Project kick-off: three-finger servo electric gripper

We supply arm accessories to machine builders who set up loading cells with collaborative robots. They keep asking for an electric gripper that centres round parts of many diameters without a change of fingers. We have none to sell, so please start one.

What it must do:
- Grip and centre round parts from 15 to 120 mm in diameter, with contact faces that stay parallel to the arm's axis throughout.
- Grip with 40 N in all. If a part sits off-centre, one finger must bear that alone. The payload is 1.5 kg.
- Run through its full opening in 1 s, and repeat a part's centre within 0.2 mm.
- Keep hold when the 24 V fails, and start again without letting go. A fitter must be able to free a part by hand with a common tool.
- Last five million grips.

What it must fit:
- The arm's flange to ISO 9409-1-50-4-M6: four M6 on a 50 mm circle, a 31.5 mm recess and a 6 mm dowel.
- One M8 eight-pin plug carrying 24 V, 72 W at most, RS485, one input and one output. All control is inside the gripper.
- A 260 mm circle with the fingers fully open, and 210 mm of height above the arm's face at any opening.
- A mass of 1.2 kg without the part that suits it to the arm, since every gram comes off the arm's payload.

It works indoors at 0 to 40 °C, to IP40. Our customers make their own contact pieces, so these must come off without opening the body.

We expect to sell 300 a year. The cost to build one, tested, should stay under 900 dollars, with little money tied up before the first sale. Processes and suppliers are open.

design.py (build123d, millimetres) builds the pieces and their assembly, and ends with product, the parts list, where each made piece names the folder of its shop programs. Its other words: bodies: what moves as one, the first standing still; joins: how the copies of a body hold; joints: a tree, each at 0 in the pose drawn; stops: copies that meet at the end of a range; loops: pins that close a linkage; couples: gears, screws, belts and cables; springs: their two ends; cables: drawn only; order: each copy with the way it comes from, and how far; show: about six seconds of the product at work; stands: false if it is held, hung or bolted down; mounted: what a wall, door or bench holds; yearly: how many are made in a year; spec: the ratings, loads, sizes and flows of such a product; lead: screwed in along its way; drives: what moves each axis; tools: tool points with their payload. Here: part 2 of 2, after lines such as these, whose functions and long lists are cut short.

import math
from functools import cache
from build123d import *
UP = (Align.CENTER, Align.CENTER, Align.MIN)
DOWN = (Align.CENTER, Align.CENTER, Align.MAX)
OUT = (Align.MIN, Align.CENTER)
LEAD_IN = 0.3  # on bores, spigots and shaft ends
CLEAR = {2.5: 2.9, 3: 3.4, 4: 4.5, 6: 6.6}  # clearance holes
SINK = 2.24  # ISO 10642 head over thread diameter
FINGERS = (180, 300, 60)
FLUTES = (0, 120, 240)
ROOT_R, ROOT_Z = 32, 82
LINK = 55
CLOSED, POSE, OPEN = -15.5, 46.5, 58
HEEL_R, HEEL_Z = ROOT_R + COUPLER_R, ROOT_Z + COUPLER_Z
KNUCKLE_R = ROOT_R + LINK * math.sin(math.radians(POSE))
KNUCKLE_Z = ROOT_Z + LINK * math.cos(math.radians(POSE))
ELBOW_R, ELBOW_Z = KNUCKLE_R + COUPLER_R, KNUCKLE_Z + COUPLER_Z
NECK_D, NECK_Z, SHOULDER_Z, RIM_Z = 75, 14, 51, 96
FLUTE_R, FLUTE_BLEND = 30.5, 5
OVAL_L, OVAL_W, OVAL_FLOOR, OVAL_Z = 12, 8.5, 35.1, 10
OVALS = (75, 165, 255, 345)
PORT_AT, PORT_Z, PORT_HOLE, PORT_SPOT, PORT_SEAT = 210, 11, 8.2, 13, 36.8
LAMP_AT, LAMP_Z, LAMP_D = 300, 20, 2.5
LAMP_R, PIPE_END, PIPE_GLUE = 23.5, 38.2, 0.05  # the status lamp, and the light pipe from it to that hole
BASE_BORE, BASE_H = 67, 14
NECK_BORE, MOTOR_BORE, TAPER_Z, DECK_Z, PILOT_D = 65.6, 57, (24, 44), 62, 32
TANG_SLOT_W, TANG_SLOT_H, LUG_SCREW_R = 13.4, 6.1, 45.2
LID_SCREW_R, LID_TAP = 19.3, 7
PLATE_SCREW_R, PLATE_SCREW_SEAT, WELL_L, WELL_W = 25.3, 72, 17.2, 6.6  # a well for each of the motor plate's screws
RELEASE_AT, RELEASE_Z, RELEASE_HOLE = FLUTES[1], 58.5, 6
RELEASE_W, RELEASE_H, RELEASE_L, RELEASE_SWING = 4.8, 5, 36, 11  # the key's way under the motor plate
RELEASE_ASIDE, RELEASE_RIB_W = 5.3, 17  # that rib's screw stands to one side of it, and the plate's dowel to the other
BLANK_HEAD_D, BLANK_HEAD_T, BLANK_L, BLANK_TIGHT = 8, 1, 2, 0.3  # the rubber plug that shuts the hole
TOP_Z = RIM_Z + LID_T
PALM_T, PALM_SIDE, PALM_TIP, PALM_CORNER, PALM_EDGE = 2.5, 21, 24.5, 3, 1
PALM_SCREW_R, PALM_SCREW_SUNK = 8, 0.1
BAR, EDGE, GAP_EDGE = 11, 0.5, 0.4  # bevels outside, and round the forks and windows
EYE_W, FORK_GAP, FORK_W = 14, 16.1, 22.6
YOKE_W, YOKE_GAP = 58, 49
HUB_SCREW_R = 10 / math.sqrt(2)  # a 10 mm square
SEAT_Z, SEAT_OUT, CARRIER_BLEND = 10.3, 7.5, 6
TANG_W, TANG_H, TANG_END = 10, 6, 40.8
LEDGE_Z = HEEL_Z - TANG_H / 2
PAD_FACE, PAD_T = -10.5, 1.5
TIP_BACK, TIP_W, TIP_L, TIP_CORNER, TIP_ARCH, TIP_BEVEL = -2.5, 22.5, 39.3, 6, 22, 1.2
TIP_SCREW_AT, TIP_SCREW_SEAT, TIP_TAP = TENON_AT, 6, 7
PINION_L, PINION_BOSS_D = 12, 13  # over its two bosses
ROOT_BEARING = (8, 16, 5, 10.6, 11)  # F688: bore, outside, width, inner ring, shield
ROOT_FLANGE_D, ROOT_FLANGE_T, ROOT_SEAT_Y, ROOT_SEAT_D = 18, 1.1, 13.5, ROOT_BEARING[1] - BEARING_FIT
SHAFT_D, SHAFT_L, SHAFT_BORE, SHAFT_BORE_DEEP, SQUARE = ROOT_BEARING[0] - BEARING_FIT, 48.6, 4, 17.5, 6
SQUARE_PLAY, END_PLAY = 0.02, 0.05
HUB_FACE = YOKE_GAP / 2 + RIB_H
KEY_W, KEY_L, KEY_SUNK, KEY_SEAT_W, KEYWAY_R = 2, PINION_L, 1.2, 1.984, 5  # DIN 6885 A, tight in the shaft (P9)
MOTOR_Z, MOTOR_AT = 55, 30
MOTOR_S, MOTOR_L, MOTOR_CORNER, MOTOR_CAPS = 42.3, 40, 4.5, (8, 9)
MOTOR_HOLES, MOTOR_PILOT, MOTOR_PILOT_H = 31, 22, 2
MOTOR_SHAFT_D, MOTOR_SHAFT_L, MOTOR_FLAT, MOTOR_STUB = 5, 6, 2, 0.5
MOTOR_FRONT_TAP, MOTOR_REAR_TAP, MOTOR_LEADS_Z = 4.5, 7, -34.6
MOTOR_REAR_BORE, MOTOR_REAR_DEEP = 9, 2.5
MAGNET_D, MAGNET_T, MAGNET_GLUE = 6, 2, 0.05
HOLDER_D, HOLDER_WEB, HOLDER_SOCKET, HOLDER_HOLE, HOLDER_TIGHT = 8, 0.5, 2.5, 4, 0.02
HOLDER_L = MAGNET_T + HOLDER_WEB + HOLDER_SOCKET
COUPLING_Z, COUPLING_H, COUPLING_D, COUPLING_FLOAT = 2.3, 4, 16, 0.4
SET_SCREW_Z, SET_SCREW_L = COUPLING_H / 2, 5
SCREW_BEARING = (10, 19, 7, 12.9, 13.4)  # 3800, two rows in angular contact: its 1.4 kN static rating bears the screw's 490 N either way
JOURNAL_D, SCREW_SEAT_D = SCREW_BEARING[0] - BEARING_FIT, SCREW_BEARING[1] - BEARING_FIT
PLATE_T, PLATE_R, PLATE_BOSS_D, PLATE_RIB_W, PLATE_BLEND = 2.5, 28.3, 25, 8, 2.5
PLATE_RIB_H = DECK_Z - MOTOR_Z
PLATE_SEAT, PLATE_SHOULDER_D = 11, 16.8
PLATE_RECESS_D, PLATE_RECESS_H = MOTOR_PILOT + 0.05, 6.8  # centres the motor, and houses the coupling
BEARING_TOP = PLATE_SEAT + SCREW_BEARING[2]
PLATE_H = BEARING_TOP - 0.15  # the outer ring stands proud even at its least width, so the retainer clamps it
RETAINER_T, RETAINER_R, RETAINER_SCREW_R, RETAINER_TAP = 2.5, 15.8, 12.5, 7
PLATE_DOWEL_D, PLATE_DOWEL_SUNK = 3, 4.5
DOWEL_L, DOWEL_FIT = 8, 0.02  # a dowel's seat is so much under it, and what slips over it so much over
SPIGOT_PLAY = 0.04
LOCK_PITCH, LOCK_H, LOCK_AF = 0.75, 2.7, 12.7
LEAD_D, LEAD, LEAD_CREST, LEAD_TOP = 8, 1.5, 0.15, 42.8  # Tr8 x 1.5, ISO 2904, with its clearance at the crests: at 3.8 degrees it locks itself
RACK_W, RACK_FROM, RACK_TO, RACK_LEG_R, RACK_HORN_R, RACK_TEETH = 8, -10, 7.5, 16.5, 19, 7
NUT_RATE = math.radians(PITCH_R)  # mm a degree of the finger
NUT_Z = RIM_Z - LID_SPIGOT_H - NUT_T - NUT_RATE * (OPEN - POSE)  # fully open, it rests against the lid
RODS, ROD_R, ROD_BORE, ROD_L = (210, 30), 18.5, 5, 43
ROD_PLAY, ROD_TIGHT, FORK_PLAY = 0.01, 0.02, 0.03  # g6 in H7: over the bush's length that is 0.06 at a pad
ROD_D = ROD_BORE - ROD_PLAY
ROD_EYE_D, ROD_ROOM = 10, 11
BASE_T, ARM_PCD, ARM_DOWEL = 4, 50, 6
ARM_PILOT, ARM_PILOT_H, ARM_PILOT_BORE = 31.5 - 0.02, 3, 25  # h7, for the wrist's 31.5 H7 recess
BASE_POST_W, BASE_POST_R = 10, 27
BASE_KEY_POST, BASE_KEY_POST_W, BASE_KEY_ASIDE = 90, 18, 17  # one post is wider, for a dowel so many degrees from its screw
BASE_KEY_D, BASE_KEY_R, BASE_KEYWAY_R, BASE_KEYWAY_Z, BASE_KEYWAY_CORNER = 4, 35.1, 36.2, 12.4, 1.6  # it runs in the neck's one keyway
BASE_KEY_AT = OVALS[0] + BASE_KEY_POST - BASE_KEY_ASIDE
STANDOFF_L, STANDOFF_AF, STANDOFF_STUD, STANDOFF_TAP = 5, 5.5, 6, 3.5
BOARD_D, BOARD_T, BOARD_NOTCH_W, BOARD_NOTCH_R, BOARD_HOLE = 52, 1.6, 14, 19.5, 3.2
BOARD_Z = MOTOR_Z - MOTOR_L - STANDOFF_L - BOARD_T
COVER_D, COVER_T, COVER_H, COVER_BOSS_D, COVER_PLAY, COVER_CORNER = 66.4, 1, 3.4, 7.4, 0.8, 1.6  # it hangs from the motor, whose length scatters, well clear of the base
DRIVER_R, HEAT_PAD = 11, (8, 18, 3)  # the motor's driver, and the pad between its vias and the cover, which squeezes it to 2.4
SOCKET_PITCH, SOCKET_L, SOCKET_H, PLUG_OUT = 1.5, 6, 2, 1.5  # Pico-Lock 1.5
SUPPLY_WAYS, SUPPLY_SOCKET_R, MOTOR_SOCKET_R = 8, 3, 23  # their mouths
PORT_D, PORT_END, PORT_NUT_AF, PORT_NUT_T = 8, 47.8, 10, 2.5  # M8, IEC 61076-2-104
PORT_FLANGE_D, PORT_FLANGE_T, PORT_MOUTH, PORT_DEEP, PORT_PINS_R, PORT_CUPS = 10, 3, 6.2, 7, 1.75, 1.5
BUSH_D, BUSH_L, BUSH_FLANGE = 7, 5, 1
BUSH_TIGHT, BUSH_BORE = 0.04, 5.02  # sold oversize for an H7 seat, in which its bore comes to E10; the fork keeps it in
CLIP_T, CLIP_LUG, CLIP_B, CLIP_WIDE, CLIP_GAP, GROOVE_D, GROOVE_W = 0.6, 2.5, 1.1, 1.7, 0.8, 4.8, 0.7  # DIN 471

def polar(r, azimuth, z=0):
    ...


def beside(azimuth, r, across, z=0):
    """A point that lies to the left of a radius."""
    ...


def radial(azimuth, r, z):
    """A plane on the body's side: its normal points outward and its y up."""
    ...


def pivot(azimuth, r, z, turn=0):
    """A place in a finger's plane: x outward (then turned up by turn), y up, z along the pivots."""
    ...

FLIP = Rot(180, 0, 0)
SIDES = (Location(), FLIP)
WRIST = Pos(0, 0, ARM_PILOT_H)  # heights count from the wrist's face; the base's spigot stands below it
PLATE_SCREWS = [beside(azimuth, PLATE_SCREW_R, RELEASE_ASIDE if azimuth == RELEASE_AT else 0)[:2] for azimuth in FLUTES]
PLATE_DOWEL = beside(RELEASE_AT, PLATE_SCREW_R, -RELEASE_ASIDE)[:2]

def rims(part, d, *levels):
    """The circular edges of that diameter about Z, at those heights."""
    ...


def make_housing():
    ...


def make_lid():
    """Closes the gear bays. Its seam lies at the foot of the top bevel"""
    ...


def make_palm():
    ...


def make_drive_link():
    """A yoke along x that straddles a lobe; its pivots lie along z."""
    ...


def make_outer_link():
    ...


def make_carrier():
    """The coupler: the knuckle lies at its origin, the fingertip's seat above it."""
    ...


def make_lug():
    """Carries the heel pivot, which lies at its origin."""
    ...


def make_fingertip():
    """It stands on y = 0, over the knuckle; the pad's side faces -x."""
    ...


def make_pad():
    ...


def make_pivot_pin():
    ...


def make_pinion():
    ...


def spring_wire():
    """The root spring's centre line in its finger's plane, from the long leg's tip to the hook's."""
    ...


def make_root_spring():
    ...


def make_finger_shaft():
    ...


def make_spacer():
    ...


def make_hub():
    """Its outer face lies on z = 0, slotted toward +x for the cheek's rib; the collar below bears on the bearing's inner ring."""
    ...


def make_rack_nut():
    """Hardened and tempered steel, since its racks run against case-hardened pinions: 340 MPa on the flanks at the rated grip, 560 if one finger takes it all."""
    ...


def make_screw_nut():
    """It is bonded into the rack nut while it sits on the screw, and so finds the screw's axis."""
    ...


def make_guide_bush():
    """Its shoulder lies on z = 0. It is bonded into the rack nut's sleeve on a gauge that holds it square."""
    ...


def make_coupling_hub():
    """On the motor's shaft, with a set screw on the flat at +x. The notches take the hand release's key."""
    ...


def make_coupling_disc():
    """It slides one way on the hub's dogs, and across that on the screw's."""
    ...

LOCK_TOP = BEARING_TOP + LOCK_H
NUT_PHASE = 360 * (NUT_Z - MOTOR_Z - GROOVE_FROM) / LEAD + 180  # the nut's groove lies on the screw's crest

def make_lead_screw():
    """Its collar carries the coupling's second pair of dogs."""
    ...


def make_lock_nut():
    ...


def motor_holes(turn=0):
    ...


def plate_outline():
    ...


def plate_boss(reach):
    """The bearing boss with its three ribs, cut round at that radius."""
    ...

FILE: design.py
def plate_ribs():
    """What bears on the housing's deck: those ribs, the wide one over the hand release, and a pad for each rod."""
    with BuildSketch() as ribs:
        Circle(PLATE_BOSS_D / 2)
        for azimuth in FLUTES:
            with PolarLocations(0, 1, azimuth):
                Rectangle(PLATE_R + 1, RELEASE_RIB_W if azimuth == RELEASE_AT else PLATE_RIB_W, align=OUT)
        SlotCenterToCenter(2 * ROD_R, ROD_EYE_D, rotation=RODS[0])
        offset(amount=PLATE_BLEND)  # out and in again blends every inside corner
        offset(amount=-PLATE_BLEND)
        Circle(PLATE_R, mode=Mode.INTERSECT)
        with motor_holes(MOTOR_AT):
            Circle(WELL_W / 2, mode=Mode.SUBTRACT)  # room for the motor's screws
    return ribs.sketch


def release_way():
    """Narrow between the screw and the dowel, and wider each way from there, so that the key can swing."""
    with BuildSketch() as way:
        with PolarLocations(PLATE_SCREW_R, 1, RELEASE_AT):
            for swing in (-RELEASE_SWING, 0, RELEASE_SWING):
                Rectangle(RELEASE_L, RELEASE_W, rotation=swing)
    return way.sketch


def make_motor_plate():
    with BuildPart() as plate:
        extrude(plate_outline(), amount=PLATE_T)
        extrude(plate_ribs(), amount=PLATE_RIB_H)
        extrude(plate_boss((PILOT_D - SPIGOT_PLAY) / 2), amount=PLATE_H)
        with motor_holes(MOTOR_AT):
            Hole(CLEAR[3] / 2)
        Cylinder(PLATE_RECESS_D / 2, PLATE_RECESS_H, align=UP, mode=Mode.SUBTRACT)
        with Locations((0, 0, PLATE_H)):
            CounterBoreHole(PLATE_SHOULDER_D / 2, SCREW_SEAT_D / 2, PLATE_H - PLATE_SEAT)
            with PolarLocations(RETAINER_SCREW_R, 3):
                Cylinder(2.5 / 2, RETAINER_TAP, align=DOWN, mode=Mode.SUBTRACT)
        with Locations(*PLATE_SCREWS):
            Hole(3 / 2)
        with Locations(PLATE_DOWEL):
            Hole((PLATE_DOWEL_D - DOWEL_FIT) / 2)
        with PolarLocations(ROD_R, 2, RODS[0]):
            Hole((ROD_D - ROD_TIGHT) / 2)
        chamfer(rims(plate, SCREW_SEAT_D, PLATE_H) + rims(plate, PILOT_D - SPIGOT_PLAY, PLATE_H) + rims(plate, PLATE_RECESS_D, 0) + rims(plate, ROD_D - ROD_TIGHT, PLATE_RIB_H), LEAD_IN)
        extrude(release_way(), amount=RELEASE_H, mode=Mode.SUBTRACT)
    return plate.part


def make_bearing_retainer():
    """Clamps the screw bearing's outer ring, and takes the pull of the grip."""
    with BuildPart() as retainer:
        extrude(plate_boss(RETAINER_R), amount=RETAINER_T)
        Hole(PLATE_SHOULDER_D / 2)
        with Locations((0, 0, RETAINER_T)):
            with PolarLocations(RETAINER_SCREW_R, 3):
                CounterSinkHole(CLEAR[2.5] / 2, 2.5 * SINK / 2, counter_sink_angle=90)
    return retainer.part


def make_magnet_holder():
    """The magnet lies flush in its lower end; the upper is pressed on the motor's rear stub, up to the web."""
    with BuildPart() as holder:
        Cylinder(HOLDER_D / 2, HOLDER_L, align=UP)
        Cylinder((MAGNET_D + MAGNET_GLUE) / 2, MAGNET_T, align=UP, mode=Mode.SUBTRACT)
        with Locations((0, 0, HOLDER_L)):
            CounterBoreHole(HOLDER_HOLE / 2, (MOTOR_SHAFT_D - HOLDER_TIGHT) / 2, HOLDER_SOCKET)
        chamfer(rims(holder, MOTOR_SHAFT_D - HOLDER_TIGHT, HOLDER_L) + rims(holder, MAGNET_D + MAGNET_GLUE, 0), LEAD_IN)
    return holder.part


POSTS = [(azimuth - BASE_KEY_ASIDE / 2, BASE_KEY_POST_W) if azimuth == BASE_KEY_POST else (azimuth, BASE_POST_W) for azimuth in (0, 90, 180, 270)]  # azimuth, width


def base_posts():
    with BuildSketch() as posts:
        for azimuth, width in POSTS:
            with PolarLocations(BASE_POST_R, 1, azimuth):
                Rectangle(BASE_BORE, width, align=OUT)
        Circle(BASE_BORE / 2 - SPIGOT_PLAY, mode=Mode.INTERSECT)
    return posts.sketch


def make_base_flange():
    """Bolted to the arm (ISO 9409-1-50-4-M6), its spigot in the wrist's recess; the neck slips over it and is screwed to its four posts."""
    with BuildPart() as base:
        Cylinder(BASE_BORE / 2 - SPIGOT_PLAY, BASE_T, align=UP)
        Cylinder(ARM_PILOT / 2, ARM_PILOT_H, align=DOWN)
        extrude(base_posts(), amount=BASE_H)
        Hole(ARM_PILOT_BORE / 2)
        chamfer(rims(base, ARM_PILOT, -ARM_PILOT_H) + rims(base, BASE_BORE - 2 * SPIGOT_PLAY, BASE_H), LEAD_IN)
        with Locations((0, 0, BASE_T)):
            with PolarLocations(ARM_PCD / 2, 4, 45):
                CounterSinkHole(CLEAR[6] / 2, 6 * SINK / 2, counter_sink_angle=90)
        with Locations((ARM_PCD / 2, 0)):
            Hole(ARM_DOWEL / 2)
        with Locations(*[radial(azimuth, 0, OVAL_Z) for azimuth in (0, 90, 180, 270)]):
            Cylinder(4 / 2, BASE_BORE, align=UP, mode=Mode.SUBTRACT)
        with Locations(radial(BASE_KEY_POST - BASE_KEY_ASIDE, 0, OVAL_Z)):
            Cylinder((BASE_KEY_D - DOWEL_FIT) / 2, BASE_BORE, align=UP, mode=Mode.SUBTRACT)
    return base.part


def board_outline():
    """x points to the motor's leads; the notch lets the connector's wires down."""
    with BuildSketch() as outline:
        Circle(BOARD_D / 2)
        with Locations((-BOARD_NOTCH_R, 0)):
            RectangleRounded(BOARD_D / 2, BOARD_NOTCH_W, 1.5, align=(Align.MAX, Align.CENTER), mode=Mode.SUBTRACT)
    return outline.sketch


def make_board():
    with BuildPart() as board:
        extrude(board_outline(), amount=BOARD_T)
        with motor_holes():
            Hole(BOARD_HOLE / 2)
    return board.part


def cover_outline():
    """x points to the motor's leads; the notches pass the base's posts and the connector's flange."""
    with BuildSketch() as outline:
        Circle(COVER_D / 2)
        for azimuth, width in POSTS:
            with PolarLocations(BASE_POST_R - COVER_PLAY, 1, azimuth + OVALS[0] - MOTOR_AT):
                RectangleRounded(2 * BASE_POST_W, width + 2 * COVER_PLAY, COVER_CORNER, align=OUT, mode=Mode.SUBTRACT)
        with PolarLocations(BASE_BORE / 2 - PORT_FLANGE_T - COVER_PLAY, 1, PORT_AT - MOTOR_AT):
            RectangleRounded(2 * PORT_FLANGE_T, PORT_FLANGE_D, COVER_CORNER, align=OUT, mode=Mode.SUBTRACT)
    return outline.sketch


def make_base_cover():
    """Fills the neck, so that the base's posts can't reach board or wires, and spreads the driver's heat to the base flange."""
    with BuildPart() as cover:
        extrude(cover_outline(), amount=COVER_T)
        with motor_holes():
            Cylinder(COVER_BOSS_D / 2, COVER_H, align=UP)
        with Locations(FLIP):
            with motor_holes():
                CounterSinkHole(CLEAR[3] / 2, 3 * SINK / 2, counter_sink_angle=90)
    return cover.part


def make_light_pipe():
    """Its mitred end lies over the lamp, and turns the light from -y along z."""
    with BuildPart() as pipe:
        with Locations((0, 0, PIPE_END - LAMP_R)):
            Cylinder(LAMP_D / 2, PIPE_END - LAMP_R + LAMP_D, align=DOWN)
        split(bisect_by=Plane((0, 0, 0), z_dir=(0, -1, 1)))
    return pipe.part


def motor_length(top, length):
    with BuildPart() as block:
        with Locations((0, 0, top)):
            Box(MOTOR_S, MOTOR_S, length, align=DOWN)
        chamfer(block.edges().filter_by(Axis.Z), MOTOR_CORNER)
    return block.part


def make_motor_caps():
    with BuildPart() as caps:
        add(motor_length(0, MOTOR_CAPS[0]))
        add(motor_length(MOTOR_CAPS[1] - MOTOR_L, MOTOR_CAPS[1]))
        Cylinder(MOTOR_PILOT / 2, MOTOR_PILOT_H, align=UP)
        Hole(MOTOR_SHAFT_D / 2 + 0.05)
        with Locations((0, 0, -MOTOR_L)):
            Cylinder(MOTOR_REAR_BORE / 2, MOTOR_REAR_DEEP, align=UP, mode=Mode.SUBTRACT)
        with motor_holes():
            Cylinder(3 / 2, MOTOR_FRONT_TAP, align=DOWN, mode=Mode.SUBTRACT)
            with Locations((0, 0, -MOTOR_L)):
                Cylinder(3 / 2, MOTOR_REAR_TAP, align=UP, mode=Mode.SUBTRACT)
        with Locations((MOTOR_S / 2, 0, MOTOR_LEADS_Z)):  # where the leads come out
            Box(4, 7, 2.7, mode=Mode.SUBTRACT)
    return caps.part


def make_motor_stator():
    with BuildPart() as stator:
        add(motor_length(-MOTOR_CAPS[0], MOTOR_L - sum(MOTOR_CAPS)))
        Hole(MOTOR_PILOT / 2 + 0.1)
    return stator.part


def make_motor_rotor():
    with BuildPart() as rotor:
        with Locations((0, 0, MOTOR_SHAFT_L)):
            Cylinder(MOTOR_SHAFT_D / 2, MOTOR_SHAFT_L + MOTOR_L + MOTOR_STUB, align=DOWN)
        chamfer(rotor.edges().filter_by(GeomType.CIRCLE), LEAD_IN)
        with Locations((0, 0, -MOTOR_CAPS[0] - 0.5)):
            Cylinder(MOTOR_PILOT / 2, MOTOR_L - sum(MOTOR_CAPS) - 1, align=DOWN)
        with Locations((MOTOR_FLAT, 0, MOTOR_PILOT_H + 0.5)):
            Box(1, MOTOR_SHAFT_D, MOTOR_SHAFT_L, align=(Align.MIN, Align.CENTER, Align.MIN), mode=Mode.SUBTRACT)
    return rotor.part


def make_ring(bore, outside, width):
    with BuildPart() as ring:
        Cylinder(outside / 2, width, align=UP)
        Hole(bore / 2)
        chamfer(ring.edges().filter_by(GeomType.CIRCLE), 0.15)
    return ring.part


def make_flanged_ring():
    _, outside, width, _, shield = ROOT_BEARING
    with BuildPart() as ring:
        Cylinder(outside / 2, width, align=UP)
        with Locations((0, 0, width)):
            Cylinder(ROOT_FLANGE_D / 2, ROOT_FLANGE_T, align=DOWN)
        Hole(shield / 2)
        chamfer(rims(ring, outside, 0), 0.2)
    return ring.part


def make_bush():
    with BuildPart() as bush:
        Cylinder((BUSH_D + BUSH_TIGHT) / 2, BUSH_L - BUSH_FLANGE, align=DOWN)
        chamfer(bush.edges().group_by(Axis.Z)[0], LEAD_IN)
        Cylinder(BAR / 2, BUSH_FLANGE, align=UP)
        Hole(BUSH_BORE / 2)
        chamfer(rims(bush, BUSH_BORE, BUSH_FLANGE), LEAD_IN)
    return bush.part


def make_circlip():
    """Its lugs point to -x."""
    inner, across = GROOVE_D / 2, (CLIP_GAP + CLIP_WIDE) / 2
    with BuildPart() as clip:
        with BuildSketch() as flat:
            with Locations((0.2 * CLIP_B, 0)):
                Circle(inner + 0.8 * CLIP_B)
            Rectangle(inner + CLIP_LUG, CLIP_GAP + 2 * CLIP_WIDE, align=(Align.MAX, Align.CENTER))
            Circle(inner + CLIP_LUG, mode=Mode.INTERSECT)
            Circle(inner, mode=Mode.SUBTRACT)
            Rectangle(inner + 2 * CLIP_LUG, CLIP_GAP, align=(Align.MAX, Align.CENTER), mode=Mode.SUBTRACT)
            with Locations(*[(1.2 - inner - CLIP_LUG, way * across) for way in (1, -1)]):
                Circle(0.5, mode=Mode.SUBTRACT)
        extrude(amount=CLIP_T)
    return clip.part


def make_key():
    with BuildPart() as key:
        with BuildSketch():
            SlotOverall(KEY_L, KEY_W)
        extrude(amount=KEY_W)
        chamfer(key.faces().sort_by(Axis.Z)[0].edges() + key.faces().sort_by(Axis.Z)[-1].edges(), 0.2)
    return key.part


def make_rod(d, length, edge):
    with BuildPart() as rod:
        Cylinder(d / 2, length, align=UP)
        chamfer(rod.edges().filter_by(GeomType.CIRCLE), edge)
    return rod.part


def make_blanking_plug():
    with BuildPart() as plug:
        Cylinder(BLANK_HEAD_D / 2, BLANK_HEAD_T, align=UP)
        fillet(plug.edges().group_by(Axis.Z)[-1], 0.8 * BLANK_HEAD_T)
        Cylinder((RELEASE_HOLE + BLANK_TIGHT) / 2, BLANK_L, align=DOWN)
        chamfer(plug.edges().group_by(Axis.Z)[0], LEAD_IN)
    return plug.part


def make_heat_pad():
    with BuildPart() as pad:
        Box(*HEAT_PAD, align=UP)
    return pad.part


def make_standoff():
    pitch = 0.5
    with BuildPart() as standoff:
        Cylinder(0.59 * STANDOFF_AF, STANDOFF_L, align=UP)
        chamfer(standoff.edges().filter_by(GeomType.CIRCLE), 0.08 * STANDOFF_AF)
        with BuildSketch():
            RegularPolygon(STANDOFF_AF / 2, 6, major_radius=False, rotation=30)
        extrude(amount=STANDOFF_L, mode=Mode.INTERSECT)
        with Locations((0, 0, STANDOFF_L)):
            Cylinder(3 / 2, STANDOFF_TAP, align=DOWN, mode=Mode.SUBTRACT)
        Cylinder(3 / 2 - 0.65 * pitch, 1.5 * pitch, align=DOWN)
        with Locations((0, 0, -1.5 * pitch)):
            Cylinder(3 / 2, STANDOFF_STUD - 1.5 * pitch, align=DOWN)
        chamfer(standoff.edges().group_by(Axis.Z)[0], 0.6 * pitch)
    return standoff.part


def make_screw(kind, d, length):
    """Socket screws: "cap" ISO 4762, "sunk" ISO 10642, "button" ISO 7380, "set" ISO 4026."""
    top, key = {"cap": (d, d - 0.5), "sunk": (0, d - 1), "button": (0.55 * d, 2.5), "set": (0, 1.3)}[kind]
    with BuildPart() as screw:
        Cylinder(d / 2, length, align=DOWN)
        chamfer(screw.edges().group_by(Axis.Z)[0], 0.1 * d)
        if kind == "cap":
            Cylinder(d - 0.25, top, align=UP)
            chamfer(screw.edges().group_by(Axis.Z)[-1], 0.08 * d)
        elif kind == "sunk":
            Cone(d / 2, d * SINK / 2, d * (SINK - 1) / 2, align=DOWN)
        elif kind == "button":
            Cylinder(0.95 * d, top, align=UP)
            fillet(screw.edges().group_by(Axis.Z)[-1], 0.85 * top)
        with BuildSketch(Plane.XY.offset(top)):
            RegularPolygon(key / 2, 6, major_radius=False)
        extrude(amount=-0.42 * d, mode=Mode.SUBTRACT)
    return screw.part


PORT_L = PORT_END - BASE_BORE / 2
PORT_PINS = [(0, 0, 0), *[polar(PORT_PINS_R, 360 * k / (SUPPLY_WAYS - 1)) for k in range(SUPPLY_WAYS - 1)]]


def make_connector_shell():
    """Fitted from inside: its flange bears on z = 0."""
    with BuildPart() as shell:
        Cylinder(PORT_D / 2, PORT_L, align=UP)
        chamfer(shell.edges().group_by(Axis.Z)[-1], 0.4)
        Cylinder(PORT_FLANGE_D / 2, PORT_FLANGE_T, align=DOWN)
        Hole(PORT_MOUTH / 2)
    return shell.part


def make_connector_insert():
    with BuildPart() as insert:
        with Locations((0, 0, -PORT_FLANGE_T)):
            Cylinder(PORT_MOUTH / 2, PORT_FLANGE_T + PORT_L - PORT_DEEP, align=UP)
        with Locations(*PORT_PINS):
            Hole(0.3)
    return insert.part


def make_connector_pins():
    with BuildPart() as pins:
        with Locations(*[(x, y, PORT_L - 1) for x, y, _ in PORT_PINS]):
            Cylinder(0.3, PORT_L - 1 + PORT_FLANGE_T + PORT_CUPS, align=DOWN)
    return pins.part


def make_connector_nut():
    with BuildPart() as nut:
        Cylinder(0.58 * PORT_NUT_AF, PORT_NUT_T, align=UP)
        chamfer(nut.edges().group_by(Axis.Z)[-1], 0.6)
        with BuildSketch():
            RegularPolygon(PORT_NUT_AF / 2, 6, major_radius=False)
        extrude(amount=PORT_NUT_T, mode=Mode.INTERSECT)
        Hole(PORT_D / 2)
    return nut.part


def plug_outline(ways, tight=0):
    """Across the plug: a rib on one side keys it."""
    with BuildSketch() as outline:
        Rectangle(SOCKET_PITCH * ways + 1 + tight, SOCKET_H - 0.6 + tight)
        with Locations((SOCKET_PITCH * ways / 2 + 0.5, 0)):
            Rectangle(1, 0.6)
    return outline.sketch


def make_socket(ways):
    """It hangs under z = 0, with its mouth at x = 0."""
    with BuildPart() as socket:
        Box(SOCKET_L, SOCKET_PITCH * ways + 3.75, SOCKET_H, align=(Align.MAX, Align.CENTER, Align.MAX))
        extrude(Pos(0, 0, -SOCKET_H / 2) * Plane.YZ.location * plug_outline(ways), amount=2 - SOCKET_L, mode=Mode.SUBTRACT)
    return socket.part


def make_plug(ways):
    with BuildPart() as plug:
        extrude(Pos(PLUG_OUT, 0, -SOCKET_H / 2) * Plane.YZ.location * plug_outline(ways, 0.04), amount=2 - SOCKET_L - PLUG_OUT)
    return plug.part


if __name__ == "__main__":
    swing = 90 - POSE
    roots = [WRIST * pivot(a, ROOT_R, ROOT_Z, swing) for a in FINGERS]
    shafts = [root * Rot(0, 0, 180) for root in roots]
    heels = [WRIST * pivot(a, HEEL_R, HEEL_Z, swing) for a in FINGERS]
    lugs = [WRIST * pivot(a, HEEL_R, HEEL_Z) for a in FINGERS]
    knuckles = [WRIST * pivot(a, KNUCKLE_R, KNUCKLE_Z) for a in FINGERS]
    pins = [place for root, heel in zip(roots, heels) for place in (root * Pos(LINK, 0), heel * Pos(LINK, 0), heel)]
    cheeks = [root * side for root in roots for side in SIDES]
    drive, nut = WRIST * Pos(0, 0, MOTOR_Z), WRIST * Pos(0, 0, NUT_Z)
    motor, rotor = drive * Rot(0, 0, MOTOR_AT), drive * Rot(0, 0, RELEASE_AT)
    holder = drive * Pos(0, 0, -MOTOR_L - MOTOR_STUB - HOLDER_WEB - MAGNET_T)
    board = WRIST * Pos(0, 0, BOARD_Z) * Rot(0, 0, MOTOR_AT)
    port = WRIST * radial(PORT_AT, BASE_BORE / 2, PORT_Z).location
    supply_socket, motor_socket = board * Rot(0, 0, 180) * Pos(SUPPLY_SOCKET_R, 0), board * Pos(MOTOR_SOCKET_R, 0)
    motor_square = [Pos(polar(MOTOR_HOLES / math.sqrt(2), MOTOR_AT + 45 + 90 * k)) for k in range(4)]

    drive_link, outer_link, carrier, lug, fingertip, pad, pin = make_drive_link(), make_outer_link(), make_carrier(), make_lug(), make_fingertip(), make_pad(), make_pivot_pin()
    pinion, finger_shaft, spacer, hub, key = make_pinion(), make_finger_shaft(), make_spacer(), make_hub(), make_key()
    bush, circlip, standoff, spring, guide_rod = make_bush(), make_circlip(), make_standoff(), make_root_spring(), make_rod(ROD_D, ROD_L, LEAD_IN)
    root_inner, screw_inner = (make_ring(bore, ring, width) for bore, _, width, ring, _ in (ROOT_BEARING, SCREW_BEARING))
    root_outer, screw_outer = make_flanged_ring(), make_ring(SCREW_BEARING[4], *SCREW_BEARING[1:3])
    sunk_3x10, sunk_3x8, sunk_25x6, sunk_25x8 = make_screw("sunk", 3, 10), make_screw("sunk", 3, 8), make_screw("sunk", 2.5, 6), make_screw("sunk", 2.5, 8)
    cap_3x10, cap_3x16, cap_3x6, button_4x8 = make_screw("cap", 3, 10), make_screw("cap", 3, 16), make_screw("cap", 3, 6), make_screw("button", 4, 8)

    assembly = Compound(children=[
        WRIST * make_housing(),  # Housing-1
        WRIST * Pos(0, 0, RIM_Z) * make_lid(),  # Lid-1
        WRIST * Pos(0, 0, TOP_Z) * make_palm(),  # Palm-1
        WRIST * Rot(0, 0, OVALS[0]) * make_base_flange(),  # Base flange-1
        board * Pos(0, 0, -COVER_H) * make_base_cover(),  # Base cover-1
        WRIST * radial(LAMP_AT, LAMP_R, LAMP_Z).location * make_light_pipe(),  # Light pipe-1
        *[place * lug for place in lugs],  # Lug
        drive * make_motor_plate(),  # Motor plate-1
        drive * Pos(0, 0, BEARING_TOP) * make_bearing_retainer(),  # Bearing retainer-1
        rotor * Pos(0, 0, COUPLING_Z) * make_coupling_hub(),  # Coupling hub-1
        rotor * Pos(0, 0, COUPLING_Z + COUPLING_H) * make_coupling_disc(),  # Coupling disc-1
        rotor * make_lead_screw(),  # Lead screw-1
        rotor * Pos(0, 0, BEARING_TOP) * make_lock_nut(),  # Lock nut-1
        holder * make_magnet_holder(),  # Magnet holder-1
        nut * make_rack_nut(),  # Rack nut-1
        nut * Rot(0, 0, RELEASE_AT + NUT_PHASE) * make_screw_nut(),  # Screw nut-1
        nut * Pos(polar(ROD_R, RODS[0], RACK_FROM)) * make_guide_bush(),  # Guide bush-1
        *[WRIST * pivot(a, ROOT_R, ROOT_Z) * spring for a in FINGERS],  # Root spring
        *[place * pinion for place in shafts],  # Pinion
        *[place * finger_shaft for place in shafts],  # Finger shaft
        *[place * Pos(0, 0, PINION_L / 2 + END_PLAY) * spacer for place in cheeks],  # Spacer
        *[place * Pos(0, 0, HUB_FACE) * hub for place in cheeks],  # Hub
        *[place * drive_link for place in roots],  # Drive link
        *[place * outer_link for place in heels],  # Outer link
        *[place * carrier for place in knuckles],  # Carrier
        *[place * Pos(0, SEAT_Z) * fingertip for place in knuckles],  # Fingertip
        *[place * Pos(PAD_FACE, SEAT_Z) * Rot(0, 90, 0) * pad for place in knuckles],  # Pad
        *[place * pin for place in pins],  # Pivot pin
        board * make_board(),  # Board-1
        motor * make_motor_caps(),  # Motor caps-1
        motor * make_motor_stator(),  # Motor stator-1
        rotor * make_motor_rotor(),  # Motor rotor-1
        holder * make_rod(MAGNET_D, MAGNET_T, 0.2),  # Encoder magnet-1
        drive * Pos(0, 0, PLATE_SEAT) * screw_inner,  # Screw bearing inner-1
        drive * Pos(0, 0, PLATE_SEAT) * screw_outer,  # Screw bearing outer-1
        *[drive * Pos(polar(ROD_R, a)) * guide_rod for a in RODS],  # Guide rod
        drive * Pos(*PLATE_DOWEL, PLATE_RIB_H - PLATE_DOWEL_SUNK) * make_rod(PLATE_DOWEL_D, DOWEL_L, 0.1 * PLATE_DOWEL_D),  # Plate dowel-1
        WRIST * radial(BASE_KEY_AT, BASE_KEY_R - DOWEL_L, OVAL_Z).location * make_rod(BASE_KEY_D, DOWEL_L, 0.1 * BASE_KEY_D),  # Base dowel-1
        WRIST * radial(RELEASE_AT, FLUTE_R, RELEASE_Z).location * make_blanking_plug(),  # Release plug-1
        board * Pos(DRIVER_R, 0, -HEAT_PAD[2]) * make_heat_pad(),  # Heat pad-1
        *[place * Pos(0, 0, ROOT_SEAT_Y) * root_inner for place in cheeks],  # Root bearing inner
        *[place * Pos(0, 0, ROOT_SEAT_Y) * root_outer for place in cheeks],  # Root bearing outer
        *[place * Pos(SHAFT_D / 2 - KEY_SUNK, 0) * Rot(0, 90, 0) * key for place in shafts],  # Key
        *[place * side * Pos(0, 0, EYE_W / 2) * bush for place in pins for side in SIDES],  # Bush
        *[place * side * Pos(0, 0, FORK_W / 2 + 0.05) * circlip for place in pins for side in SIDES],  # Circlip
        *[drive * Pos(0, 0, -MOTOR_L) * place * FLIP * standoff for place in motor_square],  # Standoff
        port * make_connector_shell(),  # Connector shell-1
        port * make_connector_insert(),  # Connector insert-1
        port * make_connector_pins(),  # Connector pins-1
        WRIST * radial(PORT_AT, PORT_SEAT, PORT_Z).location * make_connector_nut(),  # Connector nut-1
        supply_socket * make_socket(SUPPLY_WAYS),  # Supply socket-1
        supply_socket * make_plug(SUPPLY_WAYS),  # Supply plug-1
        motor_socket * make_socket(4),  # Motor socket-1
        motor_socket * make_plug(4),  # Motor plug-1
        *[place * Pos(polar(HUB_SCREW_R, 90 * k, YOKE_W / 2)) * sunk_3x10 for place in cheeks for k in range(4)],  # Hub screw
        *[WRIST * Pos(polar(KNUCKLE_R + TIP_SCREW_AT, a, KNUCKLE_Z + SEAT_Z + TIP_SCREW_SEAT)) * cap_3x10 for a in FINGERS],  # Fingertip screw
        *[WRIST * Pos(polar(LUG_SCREW_R, a, LEDGE_Z + TANG_H)) * sunk_3x10 for a in FINGERS],  # Lug screw
        *[WRIST * Pos(polar(LID_SCREW_R, a, TOP_Z)) * sunk_3x8 for a in FLUTES],  # Lid screw

        *[WRIST * Pos(polar(PALM_SCREW_R, a, TOP_Z + PALM_T - PALM_SCREW_SUNK)) * sunk_25x6 for a in FINGERS],  # Palm screw
        *[WRIST * Pos(x, y, PLATE_SCREW_SEAT) * cap_3x16 for x, y in PLATE_SCREWS],  # Plate screw
        *[drive * Pos(0, 0, PLATE_T) * place * cap_3x6 for place in motor_square],  # Motor screw
        *[drive * Pos(polar(RETAINER_SCREW_R, a, BEARING_TOP + RETAINER_T)) * sunk_25x8 for a in FLUTES],  # Retainer screw
        rotor * radial(0, MOTOR_FLAT + SET_SCREW_L, COUPLING_Z + SET_SCREW_Z).location * make_screw("set", 2.5, SET_SCREW_L),  # Set screw-1
        *[WRIST * Pos(0, 0, BOARD_Z - COVER_H) * place * FLIP * sunk_3x8 for place in motor_square],  # Board screw
        *[WRIST * radial(a, OVAL_FLOOR, OVAL_Z).location * button_4x8 for a in OVALS],  # Base screw
    ])


def made(folder, material, finish, **more):
    return {"folder": folder, "material": material, "finish": finish, **more}


def bought(name, material, finish, grams, **more):
    return {"bought": name, "material": material, "finish": finish, "grams": grams, **more}


def thread(male, d, pitch, start, end):
    return {"male": male, "d": d, "pitch": pitch, "from": list(start), "to": list(end)}


def copies(name, *numbers):
    return [f"{name}-{n}" for n in numbers]


def of_finger(name, each, k):
    """The copies that finger k (1 to 3) has of a piece that it takes each of."""
    return copies(name, *range(each * (k - 1) + 1, each * k + 1))


def at(r, azimuth, z):
    """A point of the product, given by its height over the wrist."""
    return list(polar(r, azimuth, z + ARM_PILOT_H))


def along(azimuth, way=1):
    """The direction of a finger's pivots; turning about it opens the finger."""
    return list(polar(way, azimuth + 90))


AL, AL_HARD, STAINLESS, BRONZE = "aluminium 6061-T6", "aluminium 7075-T6", "stainless steel 303", "phosphor bronze"
BLACK = "#161618 anodised aluminium"
MOTOR = "NEMA 17 hybrid stepper motor 42 x 40, D shaft 5 x 6 and rear stub, 1.7 A, 0.42 N m"
FLANGED = "flanged ball bearing F688ZZ, 8 x 16 x 5"
ANGULAR = "double-row angular contact ball bearing 3800-2RS, 10 x 19 x 7"
CONNECTOR = "circular connector M8, 8 pins, male, panel, rear mount, 30 V, 1.5 A a pin"
ABOVE, BELOW = [0, 0, 1], [0, 0, -1]
THREE = list(enumerate(FINGERS, 1))
MOTOR_TAPS = [thread(False, 3, 0.5, (x, y, z), (x, y, z + deep)) for x in (-MOTOR_HOLES / 2, MOTOR_HOLES / 2) for y in (-MOTOR_HOLES / 2, MOTOR_HOLES / 2)
              for z, deep in ((0, -MOTOR_FRONT_TAP), (-MOTOR_L, MOTOR_REAR_TAP))]
RATIO = 360 * NUT_RATE / LEAD  # motor to finger, 41.9
MOTOR_TORQUE, RUNNING_TORQUE, SPRINGS_TORQUE = 0.42, 0.25, 0.3  # N m: the motor at 1.7 A and at 1 A, and the three root springs when closed
EFFICIENCY = 0.28  # greased screw, guide and racks together


def finger_bodies(k):
    """The pins float in forks and bushes, between their circlips; each is counted with its fork"""
    knuckle_pin, elbow_pin, heel_pin = of_finger("Pivot pin", 3, k)
    clips, bushes = of_finger("Circlip", 6, k), of_finger("Bush", 6, k)
    return {
        f"drive link {k}": [f"Drive link-{k}", f"Finger shaft-{k}", f"Pinion-{k}", f"Key-{k}", *of_finger("Spacer", 2, k), *of_finger("Root bearing inner", 2, k),
                            *of_finger("Hub", 2, k), *of_finger("Hub screw", 8, k), knuckle_pin, *clips[:2]],
        f"carrier {k}": [f"Carrier-{k}", f"Fingertip-{k}", f"Pad-{k}", f"Fingertip screw-{k}", *bushes[:4]],
        f"outer link {k}": [f"Outer link-{k}", elbow_pin, heel_pin, *clips[2:]],
    }


def finger_joins(k):
    return [
        *[[bush, f"Carrier-{k}" if n < 4 else f"Lug-{k}", "press"] for n, bush in enumerate(of_finger("Bush", 6, k))],
        *[[ring, "Housing-1", "press"] for ring in of_finger("Root bearing outer", 2, k)],
        [f"Key-{k}", f"Finger shaft-{k}", "press"],
        [f"Pad-{k}", f"Fingertip-{k}", "glue"],
    ]


def finger_joints(k, azimuth):
    hinge = lambda name, on, moves, r, z, span: {"name": f"{name} {k}", "type": "hinge", "on": on, "moves": f"{moves} {k}", "at": at(r, azimuth, z), "axis": along(azimuth), "range": span}
    return [
        hinge("root", "frame", "drive link", ROOT_R, ROOT_Z, [CLOSED - POSE, OPEN - POSE]),
        hinge("knuckle", f"drive link {k}", "carrier", KNUCKLE_R, KNUCKLE_Z, [POSE - OPEN, POSE - CLOSED]),
        hinge("heel", "frame", "outer link", HEEL_R, HEEL_Z, [CLOSED - POSE, OPEN - POSE]),
    ]


def put(names, way, travel):
    return {"put": [names] if isinstance(names, str) else names, "from": list(way), "travel": travel}


def both_sides(azimuth, names, travel):
    """Two copies, or two lists of them, that come from either side of a finger."""
    return [put(name, along(azimuth, way), travel) for name, way in zip(names, (-1, 1))]


def root_steps(k, azimuth):
    """The pinion is lowered outside the rack, wound up against its spring and pushed into mesh; shaft, bearings and hubs follow from the sides."""
    bearings = [list(pair) for pair in zip(of_finger("Root bearing inner", 2, k), of_finger("Root bearing outer", 2, k))]
    return [
        {"group": f"pinion {k}", "steps": [{"put": [f"Pinion-{k}"]}, put(f"Root spring-{k}", along(azimuth), 6)]},
        {"put": [f"@pinion {k}"], "path": [list(polar(2, azimuth)), [0, 0, 35]]},
        {"group": f"shaft {k}", "steps": [{"put": [f"Finger shaft-{k}"]}, put(f"Key-{k}", (-math.cos(math.radians(azimuth)) * math.sin(math.radians(POSE)), -math.sin(math.radians(azimuth)) * math.sin(math.radians(POSE)), -math.cos(math.radians(POSE))), 5)]},
        put(f"@shaft {k}", along(azimuth), 55),
        *both_sides(azimuth, of_finger("Spacer", 2, k), 25),
        *both_sides(azimuth, bearings, 15),
        *both_sides(azimuth, of_finger("Hub", 2, k), 10),
    ]


def finger_steps(k, azimuth):
    bushes, clips, screws = of_finger("Bush", 6, k), of_finger("Circlip", 6, k), of_finger("Hub screw", 8, k)
    slant = polar(math.sin(math.radians(POSE)), azimuth, math.cos(math.radians(POSE)))
    knuckle_pin, elbow_pin, heel_pin = of_finger("Pivot pin", 3, k)
    return [
        put(f"Drive link-{k}", slant, 45),
        *both_sides(azimuth, (screws[:4], screws[4:]), 12),
        {"group": f"carrier {k}", "steps": [{"put": [f"Carrier-{k}"]}, *both_sides(azimuth, (bushes[0:4:2], bushes[1:4:2]), 8)]},
        put(f"@carrier {k}", slant, 25),
        put(knuckle_pin, along(azimuth), 30),
        put(f"Outer link-{k}", polar(1, azimuth, -0.6), 25),
        put([elbow_pin, heel_pin], along(azimuth), 30),
        *both_sides(azimuth, (clips[0::2], clips[1::2]), 5),
        {"group": f"tip {k}", "steps": [{"put": [f"Fingertip-{k}"]}, put(f"Pad-{k}", polar(-1, azimuth), 5)]},
        put(f"@tip {k}", ABOVE, 10),
        put(f"Fingertip screw-{k}", ABOVE, 22),
    ]


def spring_tip(azimuth, end):
    return list((WRIST * pivot(azimuth, ROOT_R, ROOT_Z) * Pos(spring_wire() @ end)).position)


def on_board(x, y, z):
    """A point given with x toward the motor's leads."""
    return list(beside(MOTOR_AT, x, y, z + ARM_PILOT_H))


PLUG_Z, TO_LEADS, FROM_LEADS = BOARD_Z - SOCKET_H / 2, list(polar(1, MOTOR_AT)), list(polar(-1, MOTOR_AT))
GRIP, GRIP_Z = 40, KNUCKLE_Z + SEAT_Z + TIP_L / 2  # newtons in all, at the middle of the pads; one finger may have to bear it alone

product = {
    "name": "Three-finger servo electric gripper",
    "yearly": 300,
    "pieces": {
        "Housing": made("housing", AL, BLACK),
        "Lid": made("lid", AL, BLACK),
        "Palm": made("palm", AL, BLACK),
        "Base flange": made("base_flange", AL_HARD, BLACK),
        "Base cover": made("base_cover", AL, BLACK),
        "Light pipe": made("light_pipe", "acrylic", "clear plastic"),
        "Lug": made("lug", AL, BLACK),
        "Motor plate": made("motor_plate", AL, "aluminium"),
        "Bearing retainer": made("bearing_retainer", AL_HARD, "aluminium"),
        "Coupling hub": made("coupling_hub", STAINLESS, "stainless steel"),
        "Coupling disc": made("coupling_disc", "acetal (POM)", "black plastic"),
        "Lead screw": made("lead_screw", STAINLESS, "stainless steel", threads=[thread(True, SCREW_BEARING[0], LOCK_PITCH, (0, 0, BEARING_TOP), (0, 0, LOCK_TOP))]),
        "Lock nut": made("lock_nut", STAINLESS, "stainless steel", threads=[thread(False, SCREW_BEARING[0], LOCK_PITCH, (0, 0, 0), (0, 0, LOCK_H))]),
        "Magnet holder": made("magnet_holder", "brass C360", "brass"),
        "Rack nut": made("rack_nut", "alloy steel 42CrMo4", "blackened steel"),
        "Screw nut": made("screw_nut", BRONZE, "bronze"),
        "Guide bush": made("guide_bush", BRONZE, "bronze"),
        "Root spring": made("root_spring", "spring steel", "steel", flexible=True),
        "Pinion": made("pinion", "case-hardening steel 16MnCr5", "steel"),
        "Finger shaft": made("finger_shaft", STAINLESS, "stainless steel"),
        "Spacer": made("spacer", AL, "aluminium"),
        "Hub": made("hub", AL_HARD, BLACK),
        "Drive link": made("drive_link", AL_HARD, BLACK),
        "Outer link": made("outer_link", AL, BLACK),
        "Carrier": made("carrier", AL, BLACK),
        "Fingertip": made("fingertip", AL_HARD, "aluminium"),
        "Pad": made("pad", "rubber NBR", "black rubber"),
        "Pivot pin": made("pivot_pin", STAINLESS, "stainless steel"),
        "Board": made("board", "FR4", "green"),
        "Motor caps": bought(MOTOR, "die-cast aluminium", "aluminium", 53, threads=MOTOR_TAPS),
        "Motor stator": bought(MOTOR, "laminated steel", "black paint", 165),
        "Motor rotor": bought(MOTOR, "steel", "ground steel", 62),
        "Encoder magnet": bought("disc magnet 6 x 2, magnetised across its diameter, neodymium N35", "neodymium", "nickel", 0.42),
        "Screw bearing inner": bought(ANGULAR, "bearing steel", "steel", 2.7),
        "Screw bearing outer": bought(ANGULAR, "bearing steel", "steel", 5.3),
        "Guide rod": bought("linear shaft 5 g6 x 43, hardened and ground", "bearing steel", "ground steel", 6.6),
        "Plate dowel": {"bought": "ISO2338 3x8"},
        "Base dowel": {"bought": "ISO2338 4x8"},
        "Release plug": bought("rubber blanking plug for a 6 mm hole, head 8", "rubber NBR", "black rubber", 0.13),
        "Heat pad": bought("self-adhesive thermal gap pad 8 x 18 x 3, soft silicone, 3 W/mK", "silicone", "grey rubber", 1.2),
        "Root bearing inner": bought(FLANGED, "bearing steel", "steel", 1.3),
        "Root bearing outer": bought(FLANGED, "bearing steel", "steel", 3.2),
        "Key": bought("parallel key DIN6885 A 2 x 2 x 12, steel C45", "steel C45", "bright steel", 0.36),
        "Bush": bought("flanged plain bush 5 x 7 x 5, flange 11, plastic", "filled pa6 with solid lubricant", "dark grey plastic", 0.22),
        "Circlip": bought("shaft circlip DIN 471 5 x 0.6, groove 4.8 x 0.7", "stainless spring steel", "stainless steel", 0.09, flexible=True),
        "Standoff": bought("male-female hexagon standoff M3 x 5 + 6, 5.5 across flats, brass", "brass", "brass", 1.23,
                           threads=[thread(True, 3, 0.5, (0, 0, -0.75), (0, 0, -STANDOFF_STUD)), thread(False, 3, 0.5, (0, 0, STANDOFF_L), (0, 0, STANDOFF_L - STANDOFF_TAP))]),
        "Connector shell": bought(CONNECTOR, "brass, nickel plated", "nickel", 3.6, threads=[thread(True, PORT_D, 1, (0, 0, 0), (0, 0, PORT_L))]),
        "Connector insert": bought(CONNECTOR, "pa66", "black plastic", 0.4),
        "Connector pins": bought(CONNECTOR, "brass, gold plated", "gold", 0.3),
        "Connector nut": bought("panel nut M8 x 1, 10 across flats", "brass, nickel plated", "nickel", 0.8, threads=[thread(False, PORT_D, 1, (0, 0, 0), (0, 0, PORT_NUT_T))]),
        "Supply socket": bought("board socket Pico-Lock 1.5, 8 ways, 3 A", "lcp", "black plastic", 0.4),
        "Supply plug": bought("keyed wire plug Pico-Lock 1.5, 8 ways, 3 A", "pa66", "white plastic", 0.25),
        "Motor socket": bought("board socket Pico-Lock 1.5, 4 ways, 3 A", "lcp", "black plastic", 0.2),
        "Motor plug": bought("keyed wire plug Pico-Lock 1.5, 4 ways, 3 A", "pa66", "white plastic", 0.15),
        "Hub screw": {"bought": "ISO10642 M3x10", "finish": "stainless steel"},
        "Fingertip screw": {"bought": "ISO4762 M3x10", "finish": "stainless steel"},
        "Lug screw": {"bought": "ISO10642 M3x10"},
        "Lid screw": {"bought": "ISO10642 M3x8"},
        "Palm screw": {"bought": "ISO10642 M2.5x6", "finish": "blackened steel"},
        "Plate screw": {"bought": "ISO4762 M3x16"},
        "Motor screw": {"bought": "ISO4762 M3x6"},
        "Retainer screw": {"bought": "ISO10642 M2.5x8"},
        "Set screw": {"bought": "ISO4026 M2.5x5"},
        "Board screw": {"bought": "ISO10642 M3x8"},
        "Base screw": {"bought": "ISO7380 M4x8", "finish": "blackened steel"},
    },
    "bodies": {
        "frame": ["Housing-1"],
        "rotor": ["Motor rotor-1", "Magnet holder-1", "Encoder magnet-1", "Coupling hub-1", "Set screw-1", "Coupling disc-1", "Lead screw-1", "Lock nut-1", "Screw bearing inner-1"],
        "nut": ["Rack nut-1", "Screw nut-1", "Guide bush-1"],
        **{name: members for k, _ in THREE for name, members in finger_bodies(k).items()},
    },
    # Every screw and the connector's nut go in with medium thread locker; only the two threads that turn are listed so
    "joins": [
        ["Lock nut-1", "Lead screw-1", "glue"],
        ["Set screw-1", "Coupling hub-1", "glue"],
        *[join for k, _ in THREE for join in finger_joins(k)],
        *[[copy, "Motor plate-1", "press"] for copy in ("Screw bearing outer-1", "Plate dowel-1", *copies("Guide rod", 1, 2))],
        ["Screw nut-1", "Rack nut-1", "glue"],
        ["Guide bush-1", "Rack nut-1", "glue"],
        ["Magnet holder-1", "Motor rotor-1", "press"],
        ["Encoder magnet-1", "Magnet holder-1", "glue"],
        ["Base dowel-1", "Base flange-1", "press"],
        ["Release plug-1", "Housing-1", "press"],
        ["Light pipe-1", "Housing-1", "glue"],
        ["Heat pad-1", "Board-1", "glue"],
        ["Connector insert-1", "Connector shell-1", "press"],
        ["Supply socket-1", "Board-1", "solder"],
        ["Motor socket-1", "Board-1", "solder"],
        ["Supply plug-1", "Supply socket-1", "press"],  # it latches
        ["Motor plug-1", "Motor socket-1", "press"],  # it latches
    ],
    "joints": [
        *[joint for k, azimuth in THREE for joint in finger_joints(k, azimuth)],
        {"name": "nut", "type": "slide", "on": "frame", "moves": "nut", "at": at(0, 0, NUT_Z), "axis": ABOVE, "range": [NUT_RATE * (CLOSED - POSE), NUT_RATE * (OPEN - POSE)]},
        {"name": "motor", "type": "hinge", "on": "frame", "moves": "rotor", "at": at(0, 0, MOTOR_Z), "axis": ABOVE},
    ],
    "loops": [{"between": [f"outer link {k}", f"carrier {k}"], "at": at(ELBOW_R, azimuth, ELBOW_Z), "axis": along(azimuth)} for k, azimuth in THREE],
    "couples": [
        {"follows": "nut", "drive": "root 1", "ratio": NUT_RATE, "between": ["Rack nut-1", "Pinion-1"]},
        *[{"follows": f"root {k}", "drive": "nut", "ratio": 1 / NUT_RATE, "between": [f"Pinion-{k}", "Rack nut-1"]} for k in (2, 3)],
        {"follows": "motor", "drive": "nut", "ratio": -360 / LEAD, "between": ["Lead screw-1", "Screw nut-1"]},
    ],
    "springs": [{"copy": f"Root spring-{k}", "from": ["frame", spring_tip(azimuth, 0)], "to": [f"drive link {k}", spring_tip(azimuth, 1)]} for k, azimuth in THREE],
    # The gripper homes on the open stop, at low current, when new or after a hand release. Closing ends at the controller's limit, 0.3 degrees before the pads meet.
    # As the 24 V falls, the controller writes the motor's turns and angle to memory U4. The screw holds them, so it starts again without letting go.
    "stops": [{"joint": "nut", "at": NUT_RATE * (OPEN - POSE), "between": ["Rack nut-1", "Lid-1"]}],
    # At 1 A the motor gives 2.6 N m beyond the springs, or 47 N at the pads; that is the sum of the three roots, listed on the first
    "drives": [{"joint": "root 1", "by": ["Motor stator-1", "Motor rotor-1"], "rated": round(RUNNING_TORQUE * RATIO * EFFICIENCY - SPRINGS_TORQUE, 1), "peak": round(MOTOR_TORQUE * RATIO * EFFICIENCY, 1), "speed": 90, "brake": False}],
    "tools": [{"on": "Palm-1", "at": at(0, 0, GRIP_Z), "payload_kg": 1.5}],  # the three pads hold the load there, not the palm
    # Rails: 24 V, 0.4 A running and 3 A at most, from the arm through two 1.5 A pins of the M8 connector each way, the eight-wire lead, 2.5 A slow fuse F1 and diode D1; 3.3 V, 0.1 A, from converter U2.
    # Motor: 0.1 to 1.7 A a phase from stepper driver U3, which measures and holds the current that the controller sets, through the four-wire lead. Encoder: sensor U5 lies on the board, under the magnet.
    # Heat: at the rated 1 A the windings lose 3.2 W and U3 0.8 W, which the heat pad leads to cover and flange; the skin rises by 12 K. Once the part is held, the screw holds it and the current is cut.
    # RS485 (U6), input (U7) and output (U8) share the eight-wire lead. Status lamp: D3, on the board. The arm's stop circuit cuts the 24 V; the screw then holds.
    "cables": [
        *[{"d": 1.2, "finish": f"{colour} plastic", "through": [
            ["frame", on_board(MOTOR_S / 2 - 2, y, MOTOR_Z + MOTOR_LEADS_Z), TO_LEADS],
            ["frame", on_board(BOARD_D / 2 + 4.5, y, (MOTOR_Z + MOTOR_LEADS_Z + PLUG_Z) / 2), BELOW],
            ["frame", on_board(MOTOR_SOCKET_R + PLUG_OUT, y, PLUG_Z), FROM_LEADS]]}
          for colour, y in zip(("black", "green", "red", "blue"), (SOCKET_PITCH * (n - 1.5) for n in range(4)))],
        *[{"d": 0.9, "finish": f"{colour} plastic", "through": [
            ["frame", on_board(PORT_FLANGE_T + PORT_CUPS - BASE_BORE / 2, -x, PORT_Z + y), TO_LEADS],
            ["frame", on_board(-BOARD_NOTCH_R, way, PLUG_Z), TO_LEADS],
            ["frame", on_board(-SUPPLY_SOCKET_R - PLUG_OUT, way, PLUG_Z), TO_LEADS]]}
          for colour, (x, y, _), way in zip(("red", "brown", "black", "blue", "white", "green", "yellow", "grey"), sorted(PORT_PINS), (SOCKET_PITCH * ((SUPPLY_WAYS - 1) / 2 - n) for n in range(SUPPLY_WAYS)))],
    ],
    "order": [
        {"put": ["Housing-1"]},
        put(["Connector shell-1", "Connector insert-1", "Connector pins-1"], polar(-1, PORT_AT), 20),  # ready wired; its lead hangs out of the neck until the board is in
        put("Connector nut-1", polar(1, PORT_AT), 15),
        put("Light pipe-1", polar(1, LAMP_AT), 20),
        *[step for k, azimuth in THREE for step in (
            {"group": f"lug {k}", "steps": [{"put": [f"Lug-{k}"]}, *both_sides(azimuth, of_finger("Bush", 6, k)[4:], 8)]},
            put(f"@lug {k}", polar(1, azimuth), 15))],
        put(copies("Lug screw", 1, 2, 3), ABOVE, 35),
        {"group": "drive", "steps": [
            {"put": ["Motor plate-1"]},
            put(["Plate dowel-1", *copies("Guide rod", 1, 2)], ABOVE, 20),
            put(["Screw bearing inner-1", "Screw bearing outer-1"], ABOVE, 30),
            put("Lead screw-1", BELOW, 45),
            put("Lock nut-1", ABOVE, 28),  # against a key in the screw's hexagon
            put("Bearing retainer-1", ABOVE, 28),
            put(copies("Retainer screw", 1, 2, 3), ABOVE, 32),
            {"group": "motor", "steps": [
                {"put": ["Motor caps-1", "Motor stator-1", "Motor rotor-1"]},
                {"group": "magnet", "steps": [{"put": ["Magnet holder-1"]}, put("Encoder magnet-1", BELOW, 5)]},
                put("@magnet", BELOW, 5),  # pressed on with the shaft's front end on the anvil
                put("Coupling hub-1", ABOVE, 8),  # on a 0.3 feeler over the pilot
                put("Set screw-1", polar(1, RELEASE_AT), 10),
                put("Coupling disc-1", ABOVE, 5)]},
            put("@motor", BELOW, 18),
            put(copies("Motor screw", 1, 2, 3, 4), ABOVE, 10),
            put(copies("Standoff", 1, 2, 3, 4), BELOW, 8)]},
        put("@drive", BELOW, 100),
        put(copies("Plate screw", 1, 2, 3), ABOVE, 42),
        {"group": "nut", "steps": [{"put": ["Rack nut-1"]}, put("Guide bush-1", BELOW, 8)]},
        put("@nut", ABOVE, 30),
        {**put("Screw nut-1", ABOVE, 12), "lead": LEAD, "at": at(0, 0, NUT_Z)},
        *[step for k, azimuth in THREE for step in root_steps(k, azimuth)],
        put("Lid-1", ABOVE, 8),
        put(copies("Lid screw", 1, 2, 3), ABOVE, 10),
        put("Palm-1", ABOVE, 5),
        put(copies("Palm screw", 1, 2, 3), ABOVE, 8),
        put("Release plug-1", polar(1, RELEASE_AT), 5),
        *[step for k, azimuth in THREE for step in finger_steps(k, azimuth)],
        {"group": "board", "steps": [{"put": ["Board-1"]}, put(["Supply socket-1", "Motor socket-1"], BELOW, 5)]},
        put("@board", BELOW, 12),
        {"put": ["Supply plug-1"], "path": [list(polar(5, PORT_AT)), [0, 0, -12]]},
        {"put": ["Motor plug-1"], "path": [list(polar(5, MOTOR_AT)), [0, 0, -12]]},
        put("Heat pad-1", BELOW, 10),
        put("Base cover-1", BELOW, 10),
        put(copies("Board screw", 1, 2, 3, 4), BELOW, 14),
        {"group": "base", "steps": [{"put": ["Base flange-1"]}, put("Base dowel-1", polar(1, BASE_KEY_AT), 10)]},
        put("@base", BELOW, 16),
        *[put(f"Base screw-{n}", polar(1, azimuth), 12) for n, azimuth in enumerate(OVALS, 1)],
    ],
    "show": [
        {"move": {"root 1": OPEN - POSE}, "seconds": 0.6},
        {"move": {"root 1": CLOSED - POSE}, "seconds": 1.6},
        {"move": {"root 1": OPEN - POSE}, "seconds": 1.6},
        {"move": {"root 1": -POSE + 8}, "seconds": 1.2},
        {"move": {"root 1": 0}, "seconds": 1},
    ],
    "stands": False,
    "mounted": ["Base flange-1"],
    "spec": {
        "grams": 1200 + 35,  # the gripper, and the flange that suits it to the arm
        "volts": 24, "watts": 72, "ip": 40, "mates": [["Base flange-1", "PCD 50"]],
        "loads": [{"on": f"Pad-{k}", "newtons": GRIP, "way": list(polar(1, azimuth)), "at": at(KNUCKLE_R + PAD_FACE, azimuth, GRIP_Z)} for k, azimuth in THREE],
    },
}
